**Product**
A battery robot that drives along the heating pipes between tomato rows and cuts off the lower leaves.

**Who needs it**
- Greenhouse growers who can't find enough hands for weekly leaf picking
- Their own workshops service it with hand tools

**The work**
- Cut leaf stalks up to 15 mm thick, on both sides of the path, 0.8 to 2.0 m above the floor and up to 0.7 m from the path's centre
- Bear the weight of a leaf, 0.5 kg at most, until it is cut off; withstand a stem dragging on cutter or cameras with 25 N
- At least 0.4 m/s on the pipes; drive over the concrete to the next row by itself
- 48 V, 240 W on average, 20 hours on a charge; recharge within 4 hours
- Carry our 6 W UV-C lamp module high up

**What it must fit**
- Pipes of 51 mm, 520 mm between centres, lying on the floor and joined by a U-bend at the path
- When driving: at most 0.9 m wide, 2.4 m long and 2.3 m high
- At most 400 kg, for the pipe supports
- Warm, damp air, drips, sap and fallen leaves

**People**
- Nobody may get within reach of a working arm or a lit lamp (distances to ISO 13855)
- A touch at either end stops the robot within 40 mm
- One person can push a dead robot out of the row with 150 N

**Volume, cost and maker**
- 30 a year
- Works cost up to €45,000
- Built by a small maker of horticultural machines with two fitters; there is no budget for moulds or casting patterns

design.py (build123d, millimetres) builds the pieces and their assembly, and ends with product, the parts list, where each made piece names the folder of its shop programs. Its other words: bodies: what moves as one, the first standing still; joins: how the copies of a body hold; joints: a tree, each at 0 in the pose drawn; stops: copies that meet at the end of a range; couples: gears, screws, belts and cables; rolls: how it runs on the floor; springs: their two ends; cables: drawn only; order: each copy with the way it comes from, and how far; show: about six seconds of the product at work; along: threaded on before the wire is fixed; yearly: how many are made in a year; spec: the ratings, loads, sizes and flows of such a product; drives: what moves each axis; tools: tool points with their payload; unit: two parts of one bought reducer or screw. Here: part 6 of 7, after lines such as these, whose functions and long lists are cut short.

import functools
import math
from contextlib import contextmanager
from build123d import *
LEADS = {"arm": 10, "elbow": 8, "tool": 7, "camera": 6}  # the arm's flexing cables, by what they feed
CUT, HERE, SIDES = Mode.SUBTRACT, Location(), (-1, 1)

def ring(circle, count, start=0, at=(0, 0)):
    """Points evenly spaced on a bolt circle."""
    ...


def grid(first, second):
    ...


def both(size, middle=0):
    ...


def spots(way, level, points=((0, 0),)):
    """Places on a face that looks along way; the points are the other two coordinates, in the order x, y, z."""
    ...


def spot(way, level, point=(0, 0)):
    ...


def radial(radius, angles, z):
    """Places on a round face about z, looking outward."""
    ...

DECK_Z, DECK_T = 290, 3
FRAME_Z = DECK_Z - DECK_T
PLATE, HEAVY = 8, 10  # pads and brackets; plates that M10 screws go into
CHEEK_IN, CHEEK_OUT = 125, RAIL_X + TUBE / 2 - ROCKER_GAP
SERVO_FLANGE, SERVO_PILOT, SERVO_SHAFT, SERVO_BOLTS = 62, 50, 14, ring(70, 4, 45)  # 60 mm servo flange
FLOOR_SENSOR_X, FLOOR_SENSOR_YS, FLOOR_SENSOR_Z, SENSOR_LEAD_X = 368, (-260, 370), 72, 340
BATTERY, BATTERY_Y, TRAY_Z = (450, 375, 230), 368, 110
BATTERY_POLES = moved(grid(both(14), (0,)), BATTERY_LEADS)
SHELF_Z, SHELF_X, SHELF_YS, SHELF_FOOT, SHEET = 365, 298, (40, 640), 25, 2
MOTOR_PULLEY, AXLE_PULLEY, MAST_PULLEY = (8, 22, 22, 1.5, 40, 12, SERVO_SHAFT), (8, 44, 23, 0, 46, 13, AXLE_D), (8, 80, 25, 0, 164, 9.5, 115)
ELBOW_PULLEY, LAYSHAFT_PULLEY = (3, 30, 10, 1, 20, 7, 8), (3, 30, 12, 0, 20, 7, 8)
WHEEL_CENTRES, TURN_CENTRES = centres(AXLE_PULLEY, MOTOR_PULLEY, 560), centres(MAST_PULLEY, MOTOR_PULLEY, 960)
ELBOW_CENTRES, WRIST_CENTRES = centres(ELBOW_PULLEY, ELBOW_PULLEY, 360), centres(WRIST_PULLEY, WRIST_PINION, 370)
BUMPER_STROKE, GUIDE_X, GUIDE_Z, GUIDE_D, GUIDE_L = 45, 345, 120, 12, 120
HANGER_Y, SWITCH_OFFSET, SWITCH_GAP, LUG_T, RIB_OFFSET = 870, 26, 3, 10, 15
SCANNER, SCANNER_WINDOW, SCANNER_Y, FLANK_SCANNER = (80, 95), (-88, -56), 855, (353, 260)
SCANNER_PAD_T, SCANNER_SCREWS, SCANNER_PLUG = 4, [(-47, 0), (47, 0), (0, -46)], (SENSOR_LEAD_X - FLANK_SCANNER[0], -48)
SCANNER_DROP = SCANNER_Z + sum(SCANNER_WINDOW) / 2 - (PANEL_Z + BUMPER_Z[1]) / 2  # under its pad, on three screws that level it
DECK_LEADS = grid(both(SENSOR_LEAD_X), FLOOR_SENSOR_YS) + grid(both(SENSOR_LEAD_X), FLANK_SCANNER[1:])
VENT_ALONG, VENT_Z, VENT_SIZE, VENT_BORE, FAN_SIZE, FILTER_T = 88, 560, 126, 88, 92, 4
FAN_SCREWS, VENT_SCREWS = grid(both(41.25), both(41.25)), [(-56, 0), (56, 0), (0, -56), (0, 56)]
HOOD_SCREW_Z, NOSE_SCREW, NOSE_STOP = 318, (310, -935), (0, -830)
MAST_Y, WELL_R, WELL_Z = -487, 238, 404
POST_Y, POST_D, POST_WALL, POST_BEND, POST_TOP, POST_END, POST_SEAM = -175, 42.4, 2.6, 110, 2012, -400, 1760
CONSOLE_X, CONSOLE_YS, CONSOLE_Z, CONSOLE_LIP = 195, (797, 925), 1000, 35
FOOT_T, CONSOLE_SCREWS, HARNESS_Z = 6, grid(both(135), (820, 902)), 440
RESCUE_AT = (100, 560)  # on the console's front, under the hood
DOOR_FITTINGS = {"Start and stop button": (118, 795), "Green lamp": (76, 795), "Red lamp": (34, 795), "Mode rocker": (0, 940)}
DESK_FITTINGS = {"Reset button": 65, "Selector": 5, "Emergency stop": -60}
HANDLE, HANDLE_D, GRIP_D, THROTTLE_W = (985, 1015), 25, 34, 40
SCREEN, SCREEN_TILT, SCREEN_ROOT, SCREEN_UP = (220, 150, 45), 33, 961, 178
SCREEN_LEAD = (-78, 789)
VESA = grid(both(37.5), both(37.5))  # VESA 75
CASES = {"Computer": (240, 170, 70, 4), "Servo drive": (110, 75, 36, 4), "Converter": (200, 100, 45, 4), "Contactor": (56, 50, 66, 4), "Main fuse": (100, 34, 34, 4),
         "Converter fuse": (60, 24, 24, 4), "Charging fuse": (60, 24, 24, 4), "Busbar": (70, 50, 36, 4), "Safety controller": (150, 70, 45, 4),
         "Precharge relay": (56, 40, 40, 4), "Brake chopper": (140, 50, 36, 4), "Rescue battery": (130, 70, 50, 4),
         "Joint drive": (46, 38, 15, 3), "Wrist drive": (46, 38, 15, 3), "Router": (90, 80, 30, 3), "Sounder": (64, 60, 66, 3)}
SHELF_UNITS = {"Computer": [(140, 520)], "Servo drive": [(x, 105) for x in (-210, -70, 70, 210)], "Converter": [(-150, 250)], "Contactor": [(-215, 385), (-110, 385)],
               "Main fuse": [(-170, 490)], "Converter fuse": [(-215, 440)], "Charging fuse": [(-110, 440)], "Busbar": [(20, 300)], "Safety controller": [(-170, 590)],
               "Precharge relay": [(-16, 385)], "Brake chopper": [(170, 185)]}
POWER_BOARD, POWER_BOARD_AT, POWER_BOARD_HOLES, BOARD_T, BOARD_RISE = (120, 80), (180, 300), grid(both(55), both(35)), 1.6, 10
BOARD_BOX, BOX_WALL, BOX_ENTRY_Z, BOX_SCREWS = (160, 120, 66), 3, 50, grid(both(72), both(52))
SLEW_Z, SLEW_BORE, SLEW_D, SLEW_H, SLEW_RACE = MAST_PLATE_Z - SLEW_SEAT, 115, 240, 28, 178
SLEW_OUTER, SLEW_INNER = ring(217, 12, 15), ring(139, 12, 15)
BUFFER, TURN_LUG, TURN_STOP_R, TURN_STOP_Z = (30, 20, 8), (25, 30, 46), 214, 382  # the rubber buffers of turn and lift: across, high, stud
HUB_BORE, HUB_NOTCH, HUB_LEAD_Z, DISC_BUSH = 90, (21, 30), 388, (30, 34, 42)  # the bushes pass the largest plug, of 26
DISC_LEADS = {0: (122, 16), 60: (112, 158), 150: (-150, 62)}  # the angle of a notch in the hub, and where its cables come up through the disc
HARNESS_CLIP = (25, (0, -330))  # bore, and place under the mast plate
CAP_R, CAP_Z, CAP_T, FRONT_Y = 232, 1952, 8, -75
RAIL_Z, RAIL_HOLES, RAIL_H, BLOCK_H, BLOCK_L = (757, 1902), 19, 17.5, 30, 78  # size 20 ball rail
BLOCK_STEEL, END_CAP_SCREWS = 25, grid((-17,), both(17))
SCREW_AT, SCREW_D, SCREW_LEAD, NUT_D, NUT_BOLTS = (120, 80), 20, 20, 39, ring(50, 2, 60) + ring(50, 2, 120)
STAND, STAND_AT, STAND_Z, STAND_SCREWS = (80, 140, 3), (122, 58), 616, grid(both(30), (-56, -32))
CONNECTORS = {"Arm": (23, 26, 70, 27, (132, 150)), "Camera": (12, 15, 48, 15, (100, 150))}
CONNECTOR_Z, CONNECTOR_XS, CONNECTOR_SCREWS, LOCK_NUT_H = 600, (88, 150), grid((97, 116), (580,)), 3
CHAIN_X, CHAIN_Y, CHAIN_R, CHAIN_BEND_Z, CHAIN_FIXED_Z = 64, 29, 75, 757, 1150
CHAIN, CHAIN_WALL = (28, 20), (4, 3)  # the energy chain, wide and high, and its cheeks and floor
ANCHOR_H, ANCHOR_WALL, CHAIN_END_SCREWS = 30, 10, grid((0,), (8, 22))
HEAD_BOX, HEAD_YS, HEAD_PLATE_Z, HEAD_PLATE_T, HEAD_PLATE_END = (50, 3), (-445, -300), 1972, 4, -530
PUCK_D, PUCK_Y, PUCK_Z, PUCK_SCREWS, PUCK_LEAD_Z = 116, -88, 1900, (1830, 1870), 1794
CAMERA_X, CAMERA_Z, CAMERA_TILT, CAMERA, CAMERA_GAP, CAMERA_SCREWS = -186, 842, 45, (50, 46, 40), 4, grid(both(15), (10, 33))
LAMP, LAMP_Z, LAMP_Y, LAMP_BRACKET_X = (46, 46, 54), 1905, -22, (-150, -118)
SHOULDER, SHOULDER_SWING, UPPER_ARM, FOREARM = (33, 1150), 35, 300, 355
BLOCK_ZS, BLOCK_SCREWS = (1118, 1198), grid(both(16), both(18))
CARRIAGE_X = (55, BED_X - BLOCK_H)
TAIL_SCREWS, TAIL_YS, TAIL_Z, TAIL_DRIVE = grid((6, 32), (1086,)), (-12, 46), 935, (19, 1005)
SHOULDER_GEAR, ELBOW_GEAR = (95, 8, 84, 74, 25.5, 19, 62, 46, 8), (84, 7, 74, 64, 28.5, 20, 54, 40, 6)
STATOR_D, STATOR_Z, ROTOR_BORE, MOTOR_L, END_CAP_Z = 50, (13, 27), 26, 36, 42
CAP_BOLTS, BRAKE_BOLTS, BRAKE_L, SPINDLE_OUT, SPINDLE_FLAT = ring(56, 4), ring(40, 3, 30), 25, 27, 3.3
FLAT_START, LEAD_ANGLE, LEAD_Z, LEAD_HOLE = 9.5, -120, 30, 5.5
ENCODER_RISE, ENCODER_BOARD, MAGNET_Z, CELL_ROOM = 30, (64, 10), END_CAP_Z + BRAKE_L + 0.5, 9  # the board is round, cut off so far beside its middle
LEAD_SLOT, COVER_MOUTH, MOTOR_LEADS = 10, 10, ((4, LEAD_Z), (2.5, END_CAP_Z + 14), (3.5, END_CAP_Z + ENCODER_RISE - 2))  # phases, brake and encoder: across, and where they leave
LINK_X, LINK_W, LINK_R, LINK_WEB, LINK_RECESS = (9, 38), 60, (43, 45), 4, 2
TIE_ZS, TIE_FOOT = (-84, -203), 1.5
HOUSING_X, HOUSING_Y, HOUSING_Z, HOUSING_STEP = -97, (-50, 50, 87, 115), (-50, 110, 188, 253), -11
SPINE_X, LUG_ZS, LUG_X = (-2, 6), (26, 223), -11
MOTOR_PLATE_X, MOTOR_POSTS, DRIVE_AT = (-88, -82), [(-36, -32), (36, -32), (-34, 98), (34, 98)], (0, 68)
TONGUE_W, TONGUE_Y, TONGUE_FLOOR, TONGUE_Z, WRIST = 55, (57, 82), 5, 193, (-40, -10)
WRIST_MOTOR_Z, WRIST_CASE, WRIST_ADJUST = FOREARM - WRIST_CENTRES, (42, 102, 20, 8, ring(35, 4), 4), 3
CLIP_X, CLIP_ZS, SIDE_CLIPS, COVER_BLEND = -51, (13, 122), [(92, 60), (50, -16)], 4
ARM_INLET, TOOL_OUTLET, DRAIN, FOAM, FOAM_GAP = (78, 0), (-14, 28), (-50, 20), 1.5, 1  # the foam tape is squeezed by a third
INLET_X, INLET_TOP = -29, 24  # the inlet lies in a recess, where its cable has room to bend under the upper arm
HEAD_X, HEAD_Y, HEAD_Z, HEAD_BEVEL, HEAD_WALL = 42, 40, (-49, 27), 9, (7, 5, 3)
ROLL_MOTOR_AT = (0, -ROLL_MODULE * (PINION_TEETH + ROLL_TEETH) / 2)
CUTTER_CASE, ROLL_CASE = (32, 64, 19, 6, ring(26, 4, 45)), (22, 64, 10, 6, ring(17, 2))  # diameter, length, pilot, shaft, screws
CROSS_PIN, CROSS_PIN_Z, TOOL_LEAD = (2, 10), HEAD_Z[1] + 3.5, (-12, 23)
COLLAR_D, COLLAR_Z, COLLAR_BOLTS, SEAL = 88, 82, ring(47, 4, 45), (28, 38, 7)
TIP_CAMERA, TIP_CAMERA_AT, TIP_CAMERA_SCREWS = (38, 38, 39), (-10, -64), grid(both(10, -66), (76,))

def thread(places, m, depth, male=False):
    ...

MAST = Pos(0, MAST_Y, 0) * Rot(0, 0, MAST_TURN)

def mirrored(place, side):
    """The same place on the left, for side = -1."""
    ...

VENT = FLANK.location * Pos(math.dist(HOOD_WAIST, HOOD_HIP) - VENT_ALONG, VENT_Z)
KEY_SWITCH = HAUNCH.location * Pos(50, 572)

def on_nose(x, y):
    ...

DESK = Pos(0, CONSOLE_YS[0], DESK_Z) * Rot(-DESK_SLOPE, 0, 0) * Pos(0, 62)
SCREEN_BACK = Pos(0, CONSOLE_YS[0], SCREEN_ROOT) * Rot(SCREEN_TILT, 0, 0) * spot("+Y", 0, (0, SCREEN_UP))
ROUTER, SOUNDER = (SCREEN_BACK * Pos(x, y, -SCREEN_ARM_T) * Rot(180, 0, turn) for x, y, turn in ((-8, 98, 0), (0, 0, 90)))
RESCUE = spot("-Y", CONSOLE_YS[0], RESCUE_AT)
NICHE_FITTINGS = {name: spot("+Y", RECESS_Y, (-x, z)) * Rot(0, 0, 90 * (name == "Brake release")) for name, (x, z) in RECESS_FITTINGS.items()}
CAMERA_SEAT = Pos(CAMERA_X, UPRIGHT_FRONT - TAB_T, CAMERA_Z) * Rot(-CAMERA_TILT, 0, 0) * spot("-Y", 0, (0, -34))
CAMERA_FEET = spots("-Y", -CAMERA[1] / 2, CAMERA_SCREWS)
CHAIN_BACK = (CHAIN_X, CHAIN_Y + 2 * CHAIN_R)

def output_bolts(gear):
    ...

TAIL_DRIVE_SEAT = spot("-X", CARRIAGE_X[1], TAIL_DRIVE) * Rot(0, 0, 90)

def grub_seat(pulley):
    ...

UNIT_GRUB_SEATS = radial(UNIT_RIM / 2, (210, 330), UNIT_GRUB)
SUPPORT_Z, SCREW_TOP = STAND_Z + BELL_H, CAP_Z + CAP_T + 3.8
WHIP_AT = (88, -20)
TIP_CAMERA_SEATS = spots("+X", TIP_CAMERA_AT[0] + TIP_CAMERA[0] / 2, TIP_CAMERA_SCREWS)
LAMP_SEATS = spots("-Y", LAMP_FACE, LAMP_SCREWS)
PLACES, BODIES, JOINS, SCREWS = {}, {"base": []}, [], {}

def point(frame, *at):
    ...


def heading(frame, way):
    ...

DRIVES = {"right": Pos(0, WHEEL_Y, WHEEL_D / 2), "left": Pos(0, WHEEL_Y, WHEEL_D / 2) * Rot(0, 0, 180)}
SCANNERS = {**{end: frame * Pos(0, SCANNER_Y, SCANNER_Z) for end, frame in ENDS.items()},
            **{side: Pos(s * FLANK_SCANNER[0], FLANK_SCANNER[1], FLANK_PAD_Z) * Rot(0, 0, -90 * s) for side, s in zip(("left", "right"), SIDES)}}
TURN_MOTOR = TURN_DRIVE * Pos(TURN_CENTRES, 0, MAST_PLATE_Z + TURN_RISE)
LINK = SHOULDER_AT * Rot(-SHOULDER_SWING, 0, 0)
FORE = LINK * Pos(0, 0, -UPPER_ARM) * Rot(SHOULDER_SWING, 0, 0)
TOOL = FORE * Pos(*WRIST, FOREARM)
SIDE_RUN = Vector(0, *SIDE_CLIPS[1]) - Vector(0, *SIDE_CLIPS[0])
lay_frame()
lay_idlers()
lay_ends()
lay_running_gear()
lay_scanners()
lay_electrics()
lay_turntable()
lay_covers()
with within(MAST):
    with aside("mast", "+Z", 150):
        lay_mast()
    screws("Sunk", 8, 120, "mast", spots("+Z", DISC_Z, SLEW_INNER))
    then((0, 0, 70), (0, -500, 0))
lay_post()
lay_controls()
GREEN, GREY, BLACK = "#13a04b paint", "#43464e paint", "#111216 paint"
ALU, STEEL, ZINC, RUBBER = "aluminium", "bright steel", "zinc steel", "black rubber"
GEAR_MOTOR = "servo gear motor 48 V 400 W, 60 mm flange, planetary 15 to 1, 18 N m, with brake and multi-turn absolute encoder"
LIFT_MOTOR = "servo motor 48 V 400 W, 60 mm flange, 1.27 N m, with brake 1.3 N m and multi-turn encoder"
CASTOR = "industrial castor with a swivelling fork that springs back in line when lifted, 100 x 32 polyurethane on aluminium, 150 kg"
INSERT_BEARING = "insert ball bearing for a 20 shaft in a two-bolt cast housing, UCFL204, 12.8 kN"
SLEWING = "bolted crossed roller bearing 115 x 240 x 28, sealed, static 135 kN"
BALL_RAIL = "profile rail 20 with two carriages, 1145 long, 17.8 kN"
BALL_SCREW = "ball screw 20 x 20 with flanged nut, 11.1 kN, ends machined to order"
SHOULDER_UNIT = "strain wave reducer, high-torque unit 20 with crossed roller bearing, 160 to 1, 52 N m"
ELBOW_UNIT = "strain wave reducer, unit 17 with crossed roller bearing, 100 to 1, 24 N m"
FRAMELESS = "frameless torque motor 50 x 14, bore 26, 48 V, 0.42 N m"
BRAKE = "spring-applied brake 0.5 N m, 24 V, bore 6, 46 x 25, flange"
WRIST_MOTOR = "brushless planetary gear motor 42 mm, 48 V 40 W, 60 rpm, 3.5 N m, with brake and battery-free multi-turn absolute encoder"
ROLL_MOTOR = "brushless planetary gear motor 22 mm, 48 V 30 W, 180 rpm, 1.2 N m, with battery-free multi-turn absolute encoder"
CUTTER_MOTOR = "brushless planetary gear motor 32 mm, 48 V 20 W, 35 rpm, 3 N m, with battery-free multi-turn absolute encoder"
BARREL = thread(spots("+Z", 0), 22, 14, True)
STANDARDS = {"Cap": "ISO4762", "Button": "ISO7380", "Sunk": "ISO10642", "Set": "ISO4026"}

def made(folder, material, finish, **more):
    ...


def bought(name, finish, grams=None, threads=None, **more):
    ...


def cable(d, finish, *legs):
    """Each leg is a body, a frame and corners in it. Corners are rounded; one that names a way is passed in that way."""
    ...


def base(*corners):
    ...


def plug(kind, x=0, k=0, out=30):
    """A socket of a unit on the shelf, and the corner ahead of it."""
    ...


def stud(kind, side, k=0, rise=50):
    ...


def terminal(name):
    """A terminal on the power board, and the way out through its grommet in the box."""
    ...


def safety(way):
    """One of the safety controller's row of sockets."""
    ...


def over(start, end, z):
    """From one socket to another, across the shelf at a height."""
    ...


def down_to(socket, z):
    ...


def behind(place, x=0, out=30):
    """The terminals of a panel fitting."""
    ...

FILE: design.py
def shelf_cables():
    poles = [[(x, BATTERY_Y + BATTERY_POLES[0][1], z) for z in (TRAY_Z + DECK_T + BATTERY[2] + 10, 470)] for x, _ in BATTERY_POLES]
    isolator, socket, release = NICHE_FITTINGS.values()
    heavy = [over(poles[0], stud("Main fuse", 1), 470), stud("Main fuse", -1, rise=120) + behind(isolator, 7, 70)[::-1], behind(isolator, -7, 70) + stud("Contactor", -1, rise=90)[::-1],
             over(stud("Contactor", 1), stud("Contactor", -1, 1), 485), over(stud("Contactor", 1, 1), plug("Busbar", -20, out=50), 490)]
    yield from (cable(8, RED, base(*run)) for run in heavy)
    yield cable(8, RUBBER, base(*over(poles[1], plug("Busbar", 20, out=50), 505)))
    for fuse, d, source, load, far, z in (("Charging fuse", 6, stud("Main fuse", -1), behind(socket, 7, 50), behind(socket, -7, 50), 520), ("Converter fuse", 5, stud("Contactor", -1), plug("Converter", -50), plug("Converter", -35), 475)):
        yield cable(d, RED, base(*over(source, stud(fuse, -1), 462)))
        yield cable(d, RED, base(*over(stud(fuse, 1), load, z)))
        yield cable(d, RUBBER, base(*over(far, plug("Busbar", 22, out=60), z + 8)))
    yield cable(3, RUBBER, base(*behind(socket, out=40), (-250, 722, 560), *behind(mirrored(KEY_SWITCH, -1), 6, 20)[::-1]))  # the charging interlock
    yield cable(6.3, RUBBER, base(*over(plug("Converter", 50, out=40), terminal("supply"), 455)))
    for k in range(len(SHELF_UNITS["Servo drive"])):
        yield cable(6, RUBBER, base(*over(plug("Busbar", 8 * k - 12, out=40), plug("Servo drive", 30, k), 420 + 8 * k)))
        source = plug("Servo drive", 18, k - 1, 16) if k else plug("Computer", -70)
        yield cable(4, VIOLET, base(*over(source, plug("Servo drive", 10, k, 16), 408 if k else 462)))
    yield cable(4, VIOLET, base(*over(plug("Servo drive", 18, -1, 16), plug("Busbar", -4, out=20), 452)))
    yield cable(6, RUBBER, base(*over(plug("Busbar", 12, out=50), plug("Brake chopper", -30, out=9), 440)))
    for name, load in (("computer", plug("Computer", 70)), ("ports", plug("Computer", 77)), ("drives", plug("Busbar", 8, out=20)), ("signals", safety(24)), ("stop loop", safety(23)), ("brakes", safety(22))):
        yield cable(4, RUBBER, base(*over(terminal(name), load, 456 if name in ("computer", "ports", "drives") else 500)))
    for s in SIDES:
        yield cable(4, RED, base(*over(stud("Contactor", s, 1), plug("Precharge relay", 8 * s - 4, out=18), 472 - 4 * s)))
    rescue = lambda x: [tuple(point(RESCUE, x, -CASES["Rescue battery"][1] / 2 - z, 8)) for z in (3, 33)]
    yield cable(4, RUBBER, base(*rescue(20), (RESCUE_AT[0] + 20, 700, 480), *down_to(terminal("signals"), 480)))
    yield cable(4, RUBBER, base(*rescue(-20), (RESCUE_AT[0] - 20, 715, 492), (-190, 715, 600), *behind(release, -6, 45)[::-1]))
    for x, load in ((0, safety(12)), (6, plug("Busbar", -8, out=24))):
        yield cable(4, RUBBER, base(*behind(release, x, 60), (-190, 660, 560), *down_to(load, 550)))
    coils = [[(x, y, z - 10) for x, y, z in stud("Contactor", 0, k)] for k in range(len(SHELF_UNITS["Contactor"]))]
    brakes = [plug("Servo drive", 0, k, 28) for k in range(len(SHELF_UNITS["Servo drive"]))]
    for n, load in enumerate([*coils, plug("Precharge relay", 14, out=18), *brakes, plug("Busbar", 0, out=28), plug("Computer", -77)]):
        yield cable(4, RUBBER, base(*over(safety(13 + n), load, 535 + 4 * (n % 3))))


def base_cables():
    for k, (side, frame) in enumerate(DRIVES.items()):
        for n, (d, finish, z) in enumerate(SERVO_LEADS):
            motor, drive_end = frame * spot("+X", CHEEK_IN, (WHEEL_CENTRES, 0)), plug("Servo drive", -28 + 16 * n, k, 45)
            start, corner = (tuple(point(motor, x, 0, z - 84)) for x in (40, 62))
            way = [(*corner[:2], 175), (-50 - 20 * n, 70, 205), (-50 - 20 * n, 70, 325)] if side == "right" else [(*corner[:2], 190), (40 + 16 * n, -190, 190), (40 + 16 * n, -40, 190), (40 + 16 * n, -40, 325)]
            yield cable(d, finish, (side + " rocker", HERE, start, corner), base(*way, (*drive_end[1][:2], 325), *drive_end[::-1]))
    for n, (d, finish, z) in enumerate(SERVO_LEADS):
        start, corner = (tuple(point(TURN_MOTOR, x, 0, z - 84)) for x in (40, 62 + 12 * n))
        drive_end = plug("Servo drive", -28 + 16 * n, 3, 45)
        yield cable(d, finish, base(start, corner, (*corner[:2], 205), (74 + 12 * n, -200, 205), (74 + 12 * n, -40, 205), (74 + 12 * n, -40, 315), (*drive_end[1][:2], 315), *drive_end[::-1]))
    for n, (x, y) in enumerate(grid(both(FLOOR_SENSOR_X), FLOOR_SENSOR_YS)):  # a floor sensor and a bumper switch share each grommet in the deck
        s, end = math.copysign(1, x), math.copysign(1, y)
        climb = lambda by, socket: [(s * SENSOR_LEAD_X, y + by, 220), (s * SENSOR_LEAD_X, y + by, 325), (0.7 * s * SENSOR_LEAD_X, y + by + 60, 462), *down_to(socket, 462)]
        yield cable(4, RUBBER, base((x, y, FLOOR_SENSOR_Z + 30), (x, y, 170), *climb(-2.2 * end, plug("Computer", 10 * n - 40))))
        x, tail = s * (GUIDE_X + SWITCH_OFFSET), HANGER_Y - PLATE / 2 + 15
        yield cable(4, RUBBER, base((x, end * tail, GUIDE_Z), (x, end * (tail + 14), GUIDE_Z), (x, end * (tail + 14), 190), (x + 8 * s, y + 60 * end, 190), *climb(2.2 * end, safety(n))))
    ways = [(-75, 720, 188), (-75, 720, 462)], [(75, -700, 188), (-100, -640, 190), (-100, -330, 195), (-84, -40, 195), (-84, -40, 478)], *([(x, y + math.copysign(75, x), 200), (x, y, 240), (x, y, 325), (0.7 * x, y + 40, 486)] for x, y in DECK_LEADS[-2:])
    for frame, way, socket in zip(SCANNERS.values(), ways, (4, 5, 25, 26)):
        start = [tuple(point(frame, x, SCANNER_PLUG[0], SCANNER_PLUG[1] - SCANNER_DROP)) for x in (-SCANNER[0] / 2 - 3, -75)]
        yield cable(5, RUBBER, base(*start, *way, *down_to(safety(socket), way[-1][2])))
    nose_way = [(-112, -785, 290), (-112, -785, 190), (-112, -640, 190), (-112, -330, 195), (-94, -44, 195), (-94, -44, 510), (-100, 400, 510)]
    yield cable(4, RUBBER, base(*behind(on_nose(*NOSE_STOP), out=40), *nose_way, *down_to(safety(27), 510)))  # the emergency stop on the nose
    for s in SIDES:
        fan = [tuple(point(mirrored(VENT, s), 0, 0, -SHEET - FILTER_T - z)) for z in (25, 55)]
        yield cable(3, RUBBER, base(*fan, *down_to(terminal("fans"), 490)))


def console_cables():
    def harness(n, target):
        """Down the console and through its grommet to the shelf."""
        x, z = ring(32, 9, at=(0, HARNESS_Z))[n]
        return [(x, 850, 700), (x, 850, z), (x, 760, z), (x, 700, 470), *down_to(target, 470)]

    controls = [spot("+Y", CONSOLE_YS[1] + SHEET, at) for at in DOOR_FITTINGS.values()] + [DESK * Pos(x, 0) for x in DESK_FITTINGS.values()]
    for n, place in enumerate(controls):
        yield cable(4, RUBBER, base(*behind(place, out=40), *harness(n, safety(n + 2) if n >= len(DOOR_FITTINGS) else plug("Computer", 10 * n + 10))))
    yield cable(3, RUBBER, base((0, HANDLE[0] - 21, HANDLE[1]), (0, 945, HANDLE[1]), (0, 945, 993), (0, 880, 993), *harness(8, plug("Computer", 50))))
    yield cable(4, RUBBER, base(*behind(mirrored(KEY_SWITCH, -1), out=20), (-230, 700, 560), *down_to(safety(9), 480)))
    router, sounder = ([tuple(point(place, 0, s * (CASES[kind][1] / 2 + z), 8)) for z in (3 * (kind == "Router"), 20)] for place, kind, s in ((ROUTER, "Router", -1), (SOUNDER, "Sounder", 1)))
    screen = [tuple(point(SCREEN_BACK, -85, y, 16)) for y in (SCREEN[1] / 2 - 8, SCREEN[1] / 2 + 20)]
    for n, (d, start, end) in enumerate(((7, screen, plug("Computer", 44)), (4, router, plug("Computer", 60)), (3, sounder, safety(10)))):
        x, y = SCREEN_LEAD[0] + (0, 3.5, -3.5)[n], SCREEN_LEAD[1] + (-1, 5, 5)[n]
        yield cable(d, RUBBER, base(*start, (x - 8, 740, 945), (x, y, 880), (x, y, 620), *down_to(end, 500)))


def mast_cables():
    mast, carriage, link, fore = (lambda *corners, body=body, frame=frame: (body, frame, *corners) for body, frame in (("mast", MAST), ("carriage", MAST), ("upper arm", LINK), ("forearm", FORE)))

    def under_deck(n, source):
        return *source, (*source[1][:2], 460), (12 * n - 66, -30, 460), (12 * n - 66, -30, 200)

    def turntable(n, source, notch, side):
        """From the clip a loop of 600 hangs under the mast and takes its turn; it goes up the hub's bore, out by a notch and through the disc."""
        (x, y), (bore, (_, clip)), out = ring(14.5, 5)[n], HARNESS_CLIP, Rot(0, 0, notch)
        level, radius = FRAME_Z - bore / 2 - 2 + y, math.hypot(*DISC_LEADS[notch])
        loop = [(x - 24, -230, 200), (x, clip + 12, level, "-Y"), (x, clip - 12, level, "-Y"), (x, clip - 55, 220, "-Z"), (x, clip - 55, 160, "-Z"), (x, (clip - 55 + MAST_Y) / 2, 109 + y, "-Y"), (x, MAST_Y + y, 160, "+Z")]
        hub = "mast", MAST * out, (8, side, HUB_LEAD_Z - 35, "+Z"), (HUB_BORE / 2 - 2, side, HUB_LEAD_Z, "+X"), (MAST_PULLEY[4] / 2 + 1, side, HUB_LEAD_Z, "+X")
        at = [c + side * k for c, k in zip(DISC_LEADS[notch], heading(out, "+Y"))]
        straight = [(*[c * (1 - 32 / radius) for c in at], HUB_LEAD_Z, (*at, 0))] * (radius > 150)
        return [base(*under_deck(n, source), *loop), hub, mast(*straight, (*at, HUB_LEAD_Z + 32, "+Z"))]

    for n, (d, finish, z) in enumerate(SERVO_LEADS):
        side, level = 9 * n - 5, STAND_Z - PLATE + z
        yield cable(d, finish, *turntable(n, plug("Servo drive", -28 + 16 * n, 2, 52), 0, side), mast((DISC_LEADS[0][0], DISC_LEADS[0][1] + side, level - 3.6 * d, "+Z"), (SCREW_AT[0], SCREW_AT[1] - 40, level, "+Y")))
    camera = [tuple(point(CAMERA_SEAT, 0, 0, z)) for z in (-40, CAMERA_GAP)]
    yield cable(LEADS["camera"], RUBBER, *turntable(3, plug("Computer", -60, out=40), 150, 0), mast((*DISC_LEADS[150], 700), (CAMERA_X, 62, 780), *camera))
    for n, name, source, side, finish in ((2, "Arm", plug("Busbar", 16, out=62), -4, RUBBER), (4, "Camera", plug("Computer", 0, out=40), 5, BLUE)):
        _, _, length, _, at = CONNECTORS[name]
        yield cable(LEADS[name.lower()], finish, *turntable(n, source, 60, side), mast((*at, CONNECTOR_Z - 7 - length, "+Z")))

    # the lamp's lead goes up the green post and over the cap in a loop; the aerial's comes down it
    post = base(*under_deck(5, safety(11)), (-6, POST_Y, 200), (-6, POST_Y, POST_TOP - POST_BEND, "+Z"), (-6, POST_Y - POST_BEND, POST_TOP, "-Y"), (-6, HEAD_YS[0], POST_TOP, "-Y"))
    lamp = (LAMP_BRACKET_X[0] - LAMP[0] / 2, LAMP_Y - LAMP[1] / 2, LAMP_Z - 18)
    slack = base((-4, -466, 2030, "+Z"), (-4, -440, 2048, "+Y"), (-22, -385, 2046, "-X"), (-42, -430, 2036, "-Y"))
    yield cable(4, RUBBER, post, slack, mast((-30, FRONT_Y - 10, 1985), (-110, FRONT_Y - 10, 1945), (lamp[0], FRONT_Y - 10, lamp[2]), lamp))
    aerial = [(24, PUCK_Y - 20, PUCK_Z), (24, PUCK_Y - 20, 1830), (0, POST_Y + 44, PUCK_LEAD_Z), (0, POST_Y + 1, PUCK_LEAD_Z), (0, POST_Y + 1, 1700), (0, POST_Y + 13, 1600), (0, POST_Y + 13, 215), (12, -30, 215), (12, -30, 470)]
    yield cable(3, RUBBER, base(*aerial, *down_to(plug("Computer", -50), 470)))

    def chain(x):
        """The energy chain's line, from its block on the shell to the carriage's tail."""
        back = CHAIN_BACK[1]
        return [mast((x, back, CHAIN_FIXED_Z, "-Z"), (x, back, CHAIN_BEND_Z, "-Z")), carriage((x, CHAIN_Y, CHAIN_BEND_Z, "+Z"), (x, CHAIN_Y, TAIL_Z, "+Z"))]

    def lift(name, side):
        """From its socket up the shell, and through the chain."""
        x, top, at = CHAIN_X + side, CHAIN_FIXED_Z + ANCHOR_H + 8, CONNECTORS[name][4]
        riser = (136 + side, 154 - side)
        return [mast((*at, CONNECTOR_Z + 24, "+Z"), (*riser, CONNECTOR_Z + 140, "+Z"), (*riser, top, "+Z"), (x, CHAIN_BACK[1], top, "-Z")), *chain(x), carriage((x, CHAIN_Y, TAIL_Z + ANCHOR_H + 8, "+Z"))]

    def upper_arm(y):
        """Between its two ties. Loops before and behind them give shoulder and elbow their whole range."""
        x, (high, low) = LINK_X[1] + TIE_FOOT + LEADS["elbow"] / 2, TIE_ZS
        return link((x, 27, high + 29 - y, "-Y"), (x, y, high + 2, "-Z"), (x, y, low - 3, "-Z"), (x, 32, low - 35 + y, "+Y"))

    yield cable(CHAIN[1], "#1b1b1e plastic", *chain(CHAIN_X))
    tail = lambda x, z: tuple(point(TAIL_DRIVE_SEAT, x, -CASES["Joint drive"][1] / 2 - 3 - z, 8))
    yield cable(LEADS["arm"], RUBBER, *lift("Arm", 4), carriage((66, CHAIN_Y, 1025, "+Z"), (72, 62, 1058, "+Y"), (80, 95, 1025, "-Z"), (*tail(12, 22), "-Y"), (*tail(12, 0), "-Y")))
    y, z = ARM_INLET
    inlet = fore((34, 134, -22, "-Z"), (17, 106, -54, (-1, -2, 0)), (0, y, z - 27, "+Z"), (INLET_X + 2, y, z, "-X"), (INLET_X - 6, y, z, "-X"), (-60, y + 4, 26, "+Z"), (-56, y + 4, 50, "+Z"), (-44, 48, 80, "-Y"), (-17, 14, 72, "+X"))
    yield cable(LEADS["elbow"], VIOLET, carriage((*tail(-12, 0), "+Y"), (68, 76, 980, "-Z"), (64, 76, 958, "-Z"), (55, 104, 930, "+Y"), (46, 132, 958, "+Z"), (46, 130, 1000, "+Z")), upper_arm(-3), inlet)
    (high, low), side, front = SIDE_CLIPS, HOUSING_X - 5.2, HOUSING_Y[0] - 5.2
    run = tuple(SIDE_RUN.normalized())
    bight = (-20, 170, 6, (-1, 2, 0)), (-52, 220, 72, (-1, 0, 4)), (-86, 166, 138, (-1, -3, 0))  # behind the forearm: the opening elbow draws it round the upper arm's edge
    outside = fore((30, 96, 22, (-1, 2, 0)), *bight, (side, 112, 96, run), (side, *high, run), (side, *low, run), (-96, -10, -76, (0.3, -1, 0)), (CLIP_X, front, CLIP_ZS[0] - 14, "+Z"), (CLIP_X, front, CLIP_ZS[1] + 6, "+Z"), (CLIP_X - 12, front - 12, 235, "+Z"))
    tip = "wrist", TOOL, (TIP_CAMERA_AT[0] + 6, TIP_CAMERA_AT[1], -25, "+Z"), (*TIP_CAMERA_AT, COLLAR_Z - TIP_CAMERA[2] - 14, "+Z")
    yield cable(LEADS["camera"], BLUE, *lift("Camera", -5.5), carriage((55, 52, 1000, "+Y"), (53, 74, 966, "-Z"), (50, 97, 942, "+Y"), (46, 120, 966, "+Z")), upper_arm(4), outside, tip)

    # phase, brake and encoder leads of the two servos
    for body, frame, motor, way in (("carriage", MAST, spot("+X", CARRIAGE_X[1], SHOULDER), [(104, 12, 1050), (100, 70, 1036), tail(0, 26), tail(0, 0)]),
                                    ("forearm", FORE, spot("+X", MOTOR_PLATE_X[1], (0, ELBOW_CENTRES)), [(-26, -16, 76), (-17, -16, 76)])):
        for (d, z), radius in zip(MOTOR_LEADS, (STATOR_D / 2 - 3, 23, 26)):
            start = [tuple(point(motor * radial(r, [LEAD_ANGLE], z)[0], 0, 0, 0)) for r in (radius, 48)]
            if body == "forearm" and z > END_CAP_Z + BRAKE_L:  # the elbow's encoder lies right over its drive's socket
                yield cable(d, RUBBER, fore(start[0], (SPINE_X[0] - 8, -14, DRIVE_AT[1] + 22)))
            else:
                yield cable(d, RUBBER, (body, frame, *start, *way))

    # from the wrist's drive: its supply, the wrist motor's lead, and one cable of 18 cores that parts in the tool block for roll and cutter
    socket = lambda y: (MOTOR_PLATE_X[1] + 8, y, DRIVE_AT[1] - 22, "-Z")
    yield cable(6, RUBBER, fore(socket(-10), (-60, -24, 26, (1, -1, 0)), (-46, -38, 46, "+Z"), (-17, -16, 72, (2, 1, 0))))
    yield cable(5, RUBBER, fore(socket(0), (-70, 32, 20, "+Y"), (-70, 58, 46, "+Z"), (-70, 58, 150, "+Z"), (-56, 24, 182, "-Y"), (WRIST[0], -24, 182, "-Y"), (WRIST[0], -41, WRIST_MOTOR_Z - WRIST_CASE[0] / 2 + 1, "+Z")))
    turn = [(x, HEAD_Y + 13, z, way) for x, z, way in ((40, -10, "+Z"), (0, 46, "-X"), (-44, 0, "-Z"), (-44, HEAD_Z[0] - 15, "-Z"))]
    splice = (*TOOL_LEAD, HEAD_Z[0] + 24, "+Z")
    inside = "wrist", TOOL, *turn, (*TOOL_LEAD, HEAD_Z[0] - 15, "+Z"), splice  # a loose turn round the barrel lets the wrist yaw
    yield cable(LEADS["tool"], RUBBER, fore(socket(10), (-66, 36, 20, (1, 3, 0)), (-58, 62, 48, "+Z"), (-58, 62, 110, "+Z"), (*TOOL_OUTLET, 200, "+Z"), (*TOOL_OUTLET, HOUSING_Z[3] + 4, "+Z")), inside)
    for end in ((-29, 0, -5, "-Z"), (-29, 0, -23, "-Z"), (-15, 0, -37, "+X")), ((28, 16, -5, "-Z"), (28, -8, -32, (0, -2, -1)), (10, ROLL_MOTOR_AT[1], -37, "-X")):
        yield cable(4.5, RUBBER, ("wrist", TOOL, splice, (*TOOL_LEAD, -5, "+Z"), *end))


RED, ORANGE, BLUE, VIOLET = "#b3231c plastic", "#d96a14 plastic", "#1f4f9a plastic", "#5a55a8 plastic"
SERVO_LEADS = ((8, ORANGE, -112), (6, RUBBER, -148))  # power and encoder, and their plugs from the motor's flange
CABLES = [*shelf_cables(), *base_cables(), *console_cables(), *mast_cables()]

product = {
    "name": "Tomato deleafing robot",
    "yearly": 30,
    "pieces": {
        "Deck": made("deck", "mild steel S235", GREY),
        "Frame rail": made("frame_rail", "mild steel S235", GREY),
        "Cross member": made("cross_member", "mild steel S235", GREY),
        "Frame tie": made("frame_tie", "mild steel S235", GREY),
        "Scanner pad": made("scanner_pad", "mild steel S235", GREY, threads=thread(spots("-Z", 0, SCANNER_SCREWS), 4, SCANNER_PAD_T)),
        "Bumper gusset": made("bumper_gusset", "mild steel S235", GREY),
        "Castor post": made("castor_post", "mild steel S235", GREY),
        "Castor pad": made("castor_pad", "mild steel S235", GREY),
        "Idler hanger": made("idler_hanger", "mild steel S235", GREY),
        "Bumper hanger": made("bumper_hanger", "mild steel S235", GREY),
        "Jack pad": made("jack_pad", "mild steel S235", GREY),
        "Drive plate": made("drive_plate", "mild steel S235", GREY),
        "Spring tower": made("spring_tower", "mild steel S235", GREY),
        "Rocker lug": made("rocker_lug", "mild steel S235", GREY),
        "Tray bar": made("tray_bar", "mild steel S235", GREY),
        "Console seat": made("console_seat", "mild steel S235", GREY),
        "Mast plate": made("mast_plate", "mild steel S235", GREY),
        "Post socket": made("post_socket", "mild steel S235", GREY),
        "Stop post": made("stop_post", "mild steel S235", GREY),
        "Skirt": made("skirt", "mild steel S235", GREY),
        "End panel": made("end_panel", "mild steel S235", GREY),
        "Name plate": made("name_plate", "aluminium 5052-H32", ALU),
        "Corner guard right": made("corner_guard_right", "PA12", "#202124 plastic"),
        "Corner guard left": made("corner_guard_left", "PA12", "#202124 plastic"),
        "Sensor bracket": made("sensor_bracket", "mild steel S235", "#8d939a paint"),
        "Battery tray": made("battery_tray", "galvanised steel DX51D", "zinc steel"),
        "Shelf": made("shelf", "galvanised steel DX51D", "zinc steel"),
        "Power board": made("power_board", "FR4", "green"),
        "Drive bracket": made("drive_bracket", "mild steel S235", GREY),
        "Drive bracket left": made("drive_bracket_left", "mild steel S235", GREY),
        "Rocker pin": made("rocker_pin", "stainless steel 304", "bright steel"),
        "Wheel spring": made("wheel_spring", "spring steel", BLACK),
        "Spring post": made("spring_post", "aluminium 6061-T6", ALU),
        "Belt guard": made("belt_guard", "PA12", "#202124 plastic"),
        "Drive axle": made("drive_axle", "steel C45", "blackened steel"),
        "Drive roller": made("drive_roller", "aluminium 6061-T6", ALU),
        "Idler roller": made("idler_roller", "acetal (POM)", "#d9d6cc plastic"),
        "Idler axle": made("idler_axle", "stainless steel 304", "bright steel"),
        "Turn motor plate": made("turn_motor_plate", "mild steel S235", "zinc steel"),
        "Mast hub": made("mast_hub", "aluminium 6061-T6", ALU),
        "Front bumper band": made("front_bumper_band", "steel DC01", GREEN),
        "Rear bumper band": made("rear_bumper_band", "steel DC01", GREEN),
        "Bumper top": made("bumper_top", "steel DC01", GREEN),
        "Bumper lug": made("bumper_lug", "mild steel S235", GREEN),
        "Bumper rib": made("bumper_rib", "mild steel S235", GREEN),
        "Bumper flag": made("bumper_flag", "free-cutting steel 11SMnPb30", ZINC),
        "Guide sleeve": made("guide_sleeve", "PA12", "black plastic"),
        "Slide pad": made("slide_pad", "acetal (POM)", "#d9d6cc plastic"),
        "Bumper spring": made("bumper_spring", "stainless steel 304", "bright steel"),
        "Bumper insert": made("bumper_insert", "acetal (POM)", "#1b1b1e plastic"),
        "Hood corner right": made("hood_corner_right", "aluminium 5052-H32", GREEN),
        "Hood corner left": made("hood_corner_left", "aluminium 5052-H32", GREEN),
        "Hood side right": made("hood_side_right", "aluminium 5052-H32", GREEN),
        "Hood side left": made("hood_side_left", "aluminium 5052-H32", GREEN),
        "Hood top": made("hood_top", "aluminium 5052-H32", GREEN),
        "Hood lid": made("hood_lid", "aluminium 5052-H32", GREEN),
        "Well collar": made("well_collar", "aluminium 5052-H32", "#0f7a39 paint"),
        "Hood batten": made("hood_batten", "aluminium 5052-H32", ALU),
        "Hood bracket": made("hood_bracket", "mild steel S235", GREY),
        "Nose bracket": made("nose_bracket", "mild steel S235", GREY),
        "Console body": made("console_body", "steel DC01", "#2f3a42 paint"),
        "Console foot": made("console_foot", "mild steel S235", "#2f3a42 paint"),
        "Niche right": made("niche_right", "steel DC01", "#2f3a42 paint"),
        "Niche left": made("niche_left", "steel DC01", "#2f3a42 paint"),
        "Console door": made("console_door", "aluminium 5052-H32", "#b9b7b2 paint"),
        "Desk": made("desk", "steel DC01", "#2f3a42 paint"),
        "Desk cheek": made("desk_cheek", "steel DC01", "#2f3a42 paint"),
        "Port cover": made("port_cover", "steel DC01", "#2f3a42 paint"),
        "Handle bar": made("handle_bar", "aluminium 6061-T6", ALU),
        "Screen arm": made("screen_arm", "mild steel S235", BLACK),
        "Mast disc": made("mast_disc", "aluminium 5052-H32", "#34363b paint"),
        "Mast cap": made("mast_cap", "aluminium 5052-H32", "#55585e paint"),
        "Column": made("column", "aluminium 6063-T6", ALU),
        "Upright": made("upright", "aluminium 6063-T6", ALU),
        "Column foot": made("column_foot", "aluminium 5052-H32", ALU),
        "Upright foot": made("upright_foot", "aluminium 5052-H32", ALU),
        "Mast shell": made("mast_shell", "aluminium 5052-H32", "#24262b paint"),
        "Chain block": made("chain_block", "PA12", "#202124 plastic"),
        "Top band": made("top_band", "aluminium 5052-H32", "#8a7660 paint"),
        "Foot band": made("top_band", "aluminium 5052-H32", "#0c0d12 paint"),
        "Turn lug": made("turn_lug", "aluminium 6061-T6", "#34363b paint"),
        "Rail bed": made("rail_bed", "aluminium 6061-T6", ALU),
        "Lift stop": made("lift_stop", "aluminium 6061-T6", ALU),
        "Lift stand": made("lift_stand", "mild steel S235", BLACK),
        "Stand top": made("stand_top", "mild steel S235", BLACK),
        "Stand foot": made("stand_foot", "mild steel S235", BLACK),
        "Stand hatch": made("stand_hatch", "steel DC01", BLACK),
        "Connector plate": made("connector_plate", "steel DC01", BLACK),
        "Coupling bell": made("coupling_bell", "aluminium 6061-T6", ALU),
        "Pivot pin": made("pivot_pin", "stainless steel 304", "bright steel"),
        "Green post": made("green_post", "mild steel S235", GREEN),
        "Post bend": made("post_bend", "mild steel S235", GREEN),
        "Head box": made("head_box", "mild steel S235", GREEN),
        "Head plate": made("head_plate", "mild steel S235", GREEN),
        "Aerial pad": made("aerial_pad", "mild steel S235", GREEN),
        "Aerial bracket": made("aerial_bracket", "PA12", "#17181c plastic"),
        "Camera guard": made("camera_guard", "aluminium 5052-H32", "#77797c paint"),
        "Guard angle": made("guard_angle", "aluminium 5052-H32", "#2a2c30 paint"),
        "Camera bracket": made("camera_bracket", "aluminium 5052-H32", ALU),
        "Lamp shield": made("lamp_shield", "aluminium 5052-H32", ALU),
        "Lamp bracket": made("lamp_bracket", "aluminium 5052-H32", ALU),
        "Carriage": made("carriage", "aluminium 6061-T6", ALU),
        "Nut block": made("nut_block", "aluminium 6061-T6", ALU),
        "Carriage tail": made("carriage_tail", "aluminium 5052-H32", "#8b8c84 paint"),
        "Chain anchor": made("chain_anchor", "PA12", "#202124 plastic"),
        "Carriage apron": made("carriage_apron", "PA12", "#0e7436 plastic"),
        "Motor housing": made("motor_housing", "aluminium 6061-T6", ALU),
        "Motor end cap": made("motor_end_cap", "aluminium 6061-T6", ALU),
        "Rotor shaft": made("rotor_shaft", "stainless steel 303", "bright steel"),
        "Encoder board": made("encoder_board", "FR4", "green"),
        "Motor cover": made("motor_cover", "PA12", "#0e7436 plastic"),
        "Upper arm": made("upper_arm", "aluminium 6061-T6", ALU),
        "Inner link": made("inner_link", "aluminium 6061-T6", ALU),
        "Shoulder cover": made("shoulder_cover", "PA12", "#0f8a44 plastic"),
        "Forearm spine": made("forearm_spine", "aluminium 6061-T6", ALU),
        "Elbow motor plate": made("elbow_motor_plate", "aluminium 6061-T6", ALU),
        "Elbow layshaft": made("elbow_layshaft", "stainless steel 303", "bright steel"),
        "Layshaft housing": made("layshaft_housing", "aluminium 6061-T6", ALU),
        "Tongue": made("tongue", "aluminium 6061-T6", ALU),
        "Tongue lid": made("tongue_lid", "aluminium 5052-H32", ALU),
        "Wrist barrel": made("wrist_barrel", "aluminium 6061-T6", ALU),
        "Wrist spacer": made("wrist_spacer", "stainless steel 303", "bright steel"),
        "Wrist shaft": made("wrist_shaft", "stainless steel 303", "bright steel"),
        "Forearm cover": made("forearm_cover", "PA12", "#12a548 plastic"),
        "Tool block": made("tool_block", "aluminium 6061-T6", ALU),
        "Tool lid": made("tool_lid", "aluminium 5052-H32", "#8f8e90 paint"),
        "Neck": made("neck", "aluminium 6061-T6", ALU),
        "Neck spacer": made("neck_spacer", "aluminium 6061-T6", ALU),
        "Spindle spacer": made("spindle_spacer", "aluminium 6061-T6", ALU),
        "Camera collar": made("camera_collar", "aluminium 6061-T6", ALU),
        "Roll spindle": made("roll_spindle", "aluminium 7075-T6", ALU),
        "Roll gear": made("roll_gear", "brass C360", "brass"),
        "Roll pinion": made("roll_pinion", "steel C45", "blackened steel"),
        "Nose": made("nose", "stainless steel 420", "stainless steel"),
        "Blade": made("blade", "stainless steel 420", "bright steel"),
        "Blade stem": made("blade_stem", "stainless steel 303", "bright steel"),
        "Gear motor": bought(GEAR_MOTOR, "#1d1e22 paint", 3420, thread(spots("+Z", 0, SERVO_BOLTS), 6, 12)),
        "Gear motor shaft": bought(GEAR_MOTOR, STEEL, 72),
        "Lift motor": bought(LIFT_MOTOR, "#1d1e22 paint", 1850, thread(spots("+Z", 0, SERVO_BOLTS), 5, 12)),
        "Lift motor shaft": bought(LIFT_MOTOR, STEEL, 50),
        "Motor pulley": bought("timing pulley HTD 8M, 22 teeth, bore 14, keyway", STEEL, 450, thread([grub_seat(MOTOR_PULLEY)], 6, 13)),
        "Axle pulley": bought("timing pulley HTD 8M, 44 teeth, no flanges, bore 20, keyway", ALU, 620, thread([grub_seat(AXLE_PULLEY)], 6, 13)),
        "Mast pulley": bought("timing pulley HTD 8M, 80 teeth, no flanges, bored 115 and drilled to order", ALU, 1700),
        "Elbow pulley": bought("timing pulley HTD 3M, 30 teeth, bore 8 with flat", ALU, 24, thread([grub_seat(ELBOW_PULLEY)], 3, 6)),
        "Layshaft pulley": bought("timing pulley HTD 3M, 30 teeth, no flanges, bore 8 with flat", ALU, 22, thread([grub_seat(LAYSHAFT_PULLEY)], 3, 6)),
        "Wrist pinion": bought("timing pulley HTD 5M, 16 teeth, bore 8 with flat", ALU, 13),
        "Wrist pulley": bought("timing pulley HTD 5M, 24 teeth, no flanges, bore 12 with flat", ALU, 31),
        "Wheel belt": bought("timing belt HTD 8M, 20 wide, endless, 560 long", RUBBER, 63, material="rubber", flexible=True),
        "Turn belt": bought("timing belt HTD 8M, 20 wide, endless, 960 long", RUBBER, 108, material="rubber", flexible=True),
        "Elbow belt": bought("timing belt HTD 3M, 9 wide, endless, 360 long", RUBBER, 8, material="rubber", flexible=True),
        "Wrist belt": bought("timing belt HTD 5M, high-power, 9 wide, endless, 370 long", RUBBER, 13, material="rubber", flexible=True),
        "Bearing unit housing": bought(INSERT_BEARING, "#55595f paint", 390),
        "Bearing unit ring": bought(INSERT_BEARING, STEEL, 70, thread(UNIT_GRUB_SEATS, 6, 4)),
        "Wheel centre": bought("drive wheel 250 x 50, polyurethane on aluminium, bore 20 with keyway, 600 kg", "#a9abad paint", 2100),
        "Tyre": bought("drive wheel 250 x 50, polyurethane on aluminium, bore 20 with keyway, 600 kg", "#5e4034 plastic", 550, material="polyurethane"),
        "Roller tyre": bought("roller tyre 168 x 156 x 56, polyurethane 80 Shore A, for bonding", "#5e4034 plastic", 205, material="polyurethane"),
        "Castor plate": bought(CASTOR, ZINC, 295),
        "Castor fork": bought(CASTOR, ZINC, 304),
        "Castor centre": bought(CASTOR, ALU, 130),
        "Castor tread": bought(CASTOR, "#b9862f plastic", 100, material="polyurethane"),
        "Key": bought("parallel key DIN 6885 A 6 x 6 x 32", STEEL, 9),
        "Axle washer": bought("large washer 6.4 x 30 x 2", ZINC, 11),
        "Idler screw with thread lock": bought("ISO4762 M6x14", STEEL),
        "End washer": bought("large washer 4.3 x 14 x 1, stainless", STEEL, 1),
        "Washer M6": bought("ISO7089 M6", ZINC),
        "Washer M10": bought("ISO7089 M10", ZINC),
        "Rocker bush": bought("flanged composite bush 16 x 18 x 12, flange 24", ZINC, 6),
        "Cross pin": bought("coiled spring pin ISO 8748, 2 x 10, heavy duty, 3.5 kN", STEEL, 0.2),
        "Lid pull": bought("flush pull for a 100 x 30 cut-out, closed back, bedded in sealant", "black plastic", 18),
        "Lid gasket": bought("self-adhesive gasket tape, EPDM foam 3 thick, cut to length", RUBBER, 40, material="foam"),

        "Guide bolt": bought("shoulder screw ISO 7379, 12 x 120, M10", STEEL, 130, thread(spots("+Z", -GUIDE_L), 10, 16, True)),
        "Motor spacer": bought("spacer sleeve 6.4 x 14 x 15", ZINC, 14),
        "Slewing outer ring": bought(SLEWING, STEEL, 3971),
        "Slewing inner ring": bought(SLEWING, STEEL, 2829, thread(spots("+Z", SLEW_H, SLEW_INNER), 8, SLEW_H)),
        "Lift rail": bought(BALL_RAIL, STEEL, 2530),
        "Lift block": bought(BALL_RAIL, STEEL, 270, thread(spots("-X", -BLOCK_H, BLOCK_SCREWS), 5, 6) + thread(spots("+Z", BLOCK_STEEL, END_CAP_SCREWS) + spots("-Z", -BLOCK_STEEL, END_CAP_SCREWS), 2.5, 6)),
        "Block end cap": bought(BALL_RAIL, "#1f7a55 plastic", 15),
        "Ball screw": bought(BALL_SCREW, STEEL, 3000, thread(spots("+Z", SCREW_TOP), 4, 10)),
        "Ball nut": bought(BALL_SCREW, STEEL, 380),
        "Fixed support": bought("ball screw support unit FK12, paired angular contact bearings", "blackened steel", 210),
        "Fixed support sleeve": bought("ball screw support unit FK12, paired angular contact bearings", STEEL, 50),
        "Free support": bought("ball screw support unit FF12, ball bearing", "blackened steel", 140),
        "Free support ring": bought("ball screw support unit FF12, ball bearing", STEEL, 12),
        "Coupling": bought("bellows coupling with slit clamp hubs, 32 x 36, bores 14 and 10, 5 N m", ALU, 60),
        "Pivot bush": bought("flanged composite bush 25 x 28 x 11.5, flange 35", ZINC, 13),
        "Lead bush": bought("flanged plain bush 4 x 5.5 x 6, flange 9.5, plastic", "black plastic", 0.2),
        "Buffer": bought("rubber buffer 30 x 20 with a stud M8 x 12", RUBBER, 28, thread(spots("+Z", 0), BUFFER[2], 12, True), material="rubber"),
        "Disc bush": bought("flanged plain bush 30 x 34 x 13, flange 42, plastic", "black plastic", 4),
        "Shoulder gear": bought(SHOULDER_UNIT, "grey steel", 640),
        "Shoulder gear output": bought(SHOULDER_UNIT, STEEL, 250, thread(spots("+Z", SHOULDER_GEAR[5], output_bolts(SHOULDER_GEAR)), 4, 8)),
        "Shoulder wave generator": bought(SHOULDER_UNIT, STEEL, 90),
        "Elbow gear": bought(ELBOW_UNIT, "grey steel", 440),
        "Elbow gear output": bought(ELBOW_UNIT, STEEL, 180, thread(spots("+Z", ELBOW_GEAR[5], output_bolts(ELBOW_GEAR)), 4, 8)),
        "Elbow wave generator": bought(ELBOW_UNIT, STEEL, 60),
        "Stator": bought(FRAMELESS, "copper", 110),
        "Rotor magnets": bought(FRAMELESS, STEEL, 38),
        "Brake": bought(BRAKE, "blackened steel", 210),
        "Brake disc": bought(BRAKE, "black plastic", 13),
        "Encoder magnet": bought("MAGNET 6x2.5", STEEL),
        "Wrist motor": bought(WRIST_MOTOR, "grey steel", 520, thread(spots("+Z", 0, WRIST_CASE[4]), 4, 6)),
        "Wrist motor shaft": bought(WRIST_MOTOR, STEEL, 10),
        "Roll motor": bought(ROLL_MOTOR, "grey steel", 130, thread(spots("+Z", 0, ROLL_CASE[4]), 3, 6)),
        "Roll motor shaft": bought(ROLL_MOTOR, STEEL, 5),
        "Cutter motor": bought(CUTTER_MOTOR, "grey steel", 250, thread(spots("+Z", 0, CUTTER_CASE[4]), 3, 6)),
        "Cutter motor shaft": bought(CUTTER_MOTOR, STEEL, 5),
        "Roll seal": bought("radial shaft seal 28 x 38 x 7, NBR", RUBBER, 7, material="rubber NBR"),
        "Stem seal": bought("radial shaft seal 10 x 22 x 7, NBR", RUBBER, 5, material="rubber NBR"),
        "Bearing 688 outer ring": bought("BEARING 688", STEEL),
        "Bearing 688 inner ring": bought("BEARING 688", STEEL),
        "Bearing 6803 outer ring": bought("BEARING 6803", STEEL),
        "Bearing 6803 inner ring": bought("BEARING 6803", STEEL),
        "Bearing 6805 outer ring": bought("BEARING 6805", STEEL),
        "Bearing 6805 inner ring": bought("BEARING 6805", STEEL),
        "Lock nut M3": bought("ISO10511 M3", STEEL),
        "Thin nut M6": bought("ISO4035 M6", STEEL),
        "Thin nut M4": bought("ISO4035 M4", STEEL),
        "Insert M4": bought("INSERT M4x6", "brass"),
        "Insert M5": bought("INSERT M5x7", "brass"),
        "Clinch nut M3": bought("CLINCH M3", ZINC),
        "Clinch nut M4": bought("CLINCH M4", ZINC),
        "Clinch nut M5": bought("CLINCH M5", ZINC),
        "Clinch nut M6": bought("CLINCH M6", ZINC),
        "Small grommet": bought("snap-in grommet for a 9.5 hole in 3 mm sheet, bore 6.4", RUBBER, 1, material="rubber"),
        "Grommet": bought("snap-in grommet for a 16 hole in 3 mm sheet, bore 10", RUBBER, 2, material="rubber"),
        "Harness grommet": bought("snap-in grommet for a 60 hole in 2 mm sheet, bore 52", RUBBER, 7, material="rubber"),
        "Elbow grommet": bought("slit sealing grommet for a 16 hole in 3 mm sheet, bore 8, EPDM", RUBBER, 2, material="rubber EPDM"),
        "Tool grommet": bought("slit sealing grommet for a 16 hole in 3 mm sheet, bore 7, EPDM", RUBBER, 2, material="rubber EPDM"),
        "Blanking plug": bought("blanking plug for a 16 hole in 3 mm sheet, EPDM", "#2f3a42 plastic", 1, material="rubber EPDM"),
        "Cover gasket": bought("self-adhesive gasket tape, EPDM foam 1.5 thick, cut to length", RUBBER, 1, material="foam"),
        "Motor gasket": bought("self-adhesive gasket tape, EPDM foam 2.5 x 6, cut to length", RUBBER, 0.5, material="foam"),
        "Lead seal": bought("sealing strip, EPDM foam 12 x 3, cut to length and slit for the leads", RUBBER, 0.5, material="foam"),
        "Slot nut": bought("T-slot nut for profile, slot 8, M5, with spring ball", ZINC, 9, thread(spots("+Z", -2.2), 5, 5.3)),
        "Gusset": bought("die-cast corner bracket 46 x 46 x 28, slot 8", ALU, 36),
        "Board standoff": bought("hexagon standoff M3 x 10, male 8 long and female", "brass", 2, thread(spots("+Z", 0), 3, 8, True) + thread(spots("+Z", BOARD_RISE), 3, 8)),
        "Encoder standoff": bought("hexagon standoff M3 x 30, male 12 long and female", "brass", 7, thread(spots("+Z", 0), 3, 12, True) + thread(spots("+Z", ENCODER_RISE), 3, 8)),
        "Forearm standoff": bought("hexagon standoff M4 x 80, male and female, aluminium", ALU, 12, thread(spots("+Z", 0), 4, 8, True) + thread(spots("+Z", 80), 4, 8)),
        "Cable clip": bought("self-adhesive cable clip for 6 mm", "black plastic", 1),
        "Cable tie": bought("cable tie 4 wide on a self-adhesive foot", "black plastic", 1),
        "Harness clip": bought("rubber-lined P-clip DIN 3016, 25 x 15", ZINC, 14),
        "Chain fixed end": bought("end bracket with tie comb, with 810 of energy chain 28 x 20, inside 20 x 14, radius 75, bars that open", "#1b1b1e plastic", 8),
        "Chain moving end": bought("end bracket with tie comb for an energy chain 28 x 20", "#1b1b1e plastic", 8),
        "Arm socket": bought("hybrid panel socket M23, keyed, 4 poles of 28 A and 8 for signals, IP67", ZINC, 60, thread(spots("+Z", 0), 23, 16, True)),
        "Arm lock nut": bought("lock nut M23 x 1 for a panel socket", ZINC, 5, thread(spots("+Z", LOCK_NUT_H), 23, LOCK_NUT_H)),
        "Arm plug": bought("hybrid cable plug M23, keyed, 4 poles of 28 A and 8 for signals, IP67", ZINC, 110, thread(spots("+Z", 0), 23, 10)),
        "Camera socket": bought("panel socket M12, X-coded for Gigabit Ethernet, IP67", ZINC, 18, thread(spots("+Z", 0), 12, 16, True)),
        "Camera lock nut": bought("lock nut M12 x 1 for a panel socket", ZINC, 2, thread(spots("+Z", LOCK_NUT_H), 12, LOCK_NUT_H)),
        "Camera plug": bought("cable plug M12, X-coded for Gigabit Ethernet, IP67", "black plastic", 22, thread(spots("+Z", 0), 12, 10)),
        "Edge trim": bought("clip-on edge trim for 2 mm sheet, EPDM, cut to length", RUBBER, 150, material="rubber EPDM"),
        "Grip": bought("ribbed handle grip for 25 mm bar, 169 long", "#6d737c plastic", 75, material="rubber"),
        "Throttle": bought("thumb throttle with slit clamp for 25 mm bar, Hall sensor, 5 V", "black plastic", 45),
        "Battery": bought("lithium iron phosphate battery 48 V 125 Ah, with protection board and thermistors", "#24272c paint", 56000),
        "Rescue battery": bought("back-up battery 24 V 3 Ah, lithium iron phosphate, with charger, protection board, thermistor and 5 A fuse", "#24272c paint", 850),
        "Computer": bought("fanless computer with graphics processor, CAN and powered Ethernet ports, 24 V 60 W", "#26282c paint", 2800),
        "Servo drive": bought("servo drive 48 V, 15 A, 40 A peak, CANopen, safe torque off, brake output with release input", "#2f4f7a paint", 350),
        "Converter": bought("DC converter 48 V to 24 V, 15 A", ALU, 950),
        "Contactor": bought("DC contactor 48 V 100 A, coil 24 V, with mirror contact", "black plastic", 380),
        "Main fuse": bought("fuse 80 A, 80 V, in its holder", "black plastic", 110),
        "Converter fuse": bought("fuse 15 A, 80 V, in its holder", "black plastic", 45),
        "Charging fuse": bought("fuse 50 A, 80 V, in its holder", "black plastic", 45),
        "Busbar": bought("distribution block, two poles, 48 V 100 A, with six fused ways and ways for 24 V, brake supply, brake release, torque off and CAN", "#8a8d92 plastic", 180),
        "Safety controller": bought("safety controller 24 V, two channels, manual reset, speed monitor, feedback inputs, force-guided relay outputs 6 A, Ethernet", "#e3c21c plastic", 520),
        "Precharge relay": bought("precharge relay with its resistor, 48 V, 22 ohm 50 W, coil 24 V", "black plastic", 120),
        "Brake chopper": bought("braking chopper with its resistor, 48 V, 200 W, 1.5 kW peak", ALU, 420),
        "Board box": bought("polycarbonate enclosure 160 x 120 x 66, IP66, drilled to order", "#c9cbc8 plastic", 200, thread(spots("+Z", BOARD_BOX[2], BOX_SCREWS), 4, 12)),
        "Board box lid": bought("polycarbonate lid 160 x 120 for the enclosure, with its seal", "#c9cbc8 plastic", 68),
        "Joint drive": bought("servo drive 48 V, 8 A, 16 A peak, CANopen, safe torque off, brake output with release input", "#2f4f7a paint", 45),
        "Wrist drive": bought("motor drive for three axes, 48 V, 3 A each, CANopen, safe torque off, brake output with release input", "#2f4f7a paint", 40),
        "Router": bought("4G router, 5 W over Ethernet", "#a9a04a paint", 220),
        "Sounder": bought("warning sounder 24 V 3 W", "#16201b plastic", 200),
        "Screen": bought("sealed touch screen 7 inch, 24 V 8 W, VESA 75", "#22242a paint", 1100, thread(spots("-Z", 0, VESA), 4, 8) + thread(spots("-Z", 0, [WHIP_AT]), 6, 8)),
        "Screen glass": bought("sealed touch screen 7 inch, 24 V 8 W, VESA 75", "#a9c4dc plastic", 80),
        "Whip aerial": bought("elbow whip aerial for WLAN", "black plastic", 20, thread(spots("+Z", 0), 6, 7, True)),
        "Puck aerial": bought("puck aerial for 4G and satellite positioning", "#15171d plastic", 210, thread(spots("-Z", 0), 6, 12)),
        "Mast camera": bought("sealed colour camera, Gigabit Ethernet, 3 W over Ethernet", "#1a1c20 paint", 160, thread(CAMERA_FEET, 4, 8)),
        "Camera lens": bought("sealed colour camera, Gigabit Ethernet, 3 W over Ethernet", "#2aa7b5 plastic", 10),
        "Tip camera": bought("sealed depth camera, Gigabit Ethernet, 3 W over Ethernet", "#b3a988 paint", 70, thread(TIP_CAMERA_SEATS, 3, 6)),
        "UV lamp": bought("UV-C LED module 275 nm, 24 V 6 W", "#1a1c24 paint", 150, thread(LAMP_SEATS, 4, 8)),
        "Vent": bought("louvred vent 126 x 126, stainless", "#d8d6cf paint", 170),
        "Dust screen": bought("dust screen 92 x 92 x 4, fleece in a plastic frame", "black plastic", 14),
        "Fan": bought("fan 92 x 25, 24 V 3 W, with M4 inserts", "black plastic", 95, thread(spots("+Z", 0, FAN_SCREWS), 4, 10)),
        "Floor sensor": bought("ultrasonic sensor M12, 24 V", "black plastic", 22, thread(spots("+Z", 0), 12, 30, True)),
        "Bumper switch": bought("inductive safety switch M12, 24 V, on to 4 mm, surely off from 6 mm", STEEL, 30, thread(spots("+Z", 0), 12, 15, True)),
        "Scanner": bought("safety laser scanner, 24 V 6 W, two pairs of safety outputs, field sets, range 5 m, measuring error 100 mm at most", "#1d1e22 paint", 800),
        "Contact block": bought("contact and terminal block for 22 mm fittings", "black plastic", 28, thread(spots("-Z", 0), 22, 13)),
        "Emergency stop": bought("emergency stop 22 mm, two break contacts", "#d2281e plastic", 35, BARREL),
        "Reset button": bought("push button 22 mm, lit, 24 V", "#1e8fd8 plastic", 18, BARREL),
        "Selector": bought("selector switch 22 mm, two positions", "#e58a1c plastic", 20, BARREL),
        "Start and stop button": bought("double push button 22 mm", "#5f8f68 plastic", 25, BARREL),
        "Green lamp": bought("pilot lamp 22 mm, green, 24 V 0.5 W", "#19b98a plastic", 16, BARREL),
        "Red lamp": bought("pilot lamp 22 mm, red, 24 V 0.5 W", "#e0242c plastic", 16, BARREL),
        "Mode rocker": bought("rocker switch 22 mm, 24 V", "black plastic", 20, BARREL),
        "Key switch": bought("key switch 22 mm, 24 V", "black plastic", 35, BARREL),
        "Brake release": bought("selector switch 22 mm, three positions, one with spring return, 24 V 5 A", "#8d939a plastic", 22, BARREL),
        "Isolator": bought("lockable isolator handle on a 22 mm barrel", "#d2281e plastic", 50, BARREL),
        "Isolator body": bought("battery isolator switch 48 V 100 A, for a 22 mm handle", "black plastic", 110, thread(spots("-Z", 0), 22, 13)),
        "Socket shell": bought("back shell for the charging socket, with terminals for its two poles and its break contact", "black plastic", 30, thread(spots("-Z", 0), 22, 13)),
        "Charging socket": bought("charging socket 48 V 50 A, touch-proof, with cap and a break contact that the plug opens", "black plastic", 70, BARREL),
        **{name: {"bought": f"{STANDARDS[kind]} M{m}x{length}", "finish": STEEL} for name, (kind, m, length) in SCREWS.items()},
    },
    "bodies": BODIES,
    "joins": JOINS,
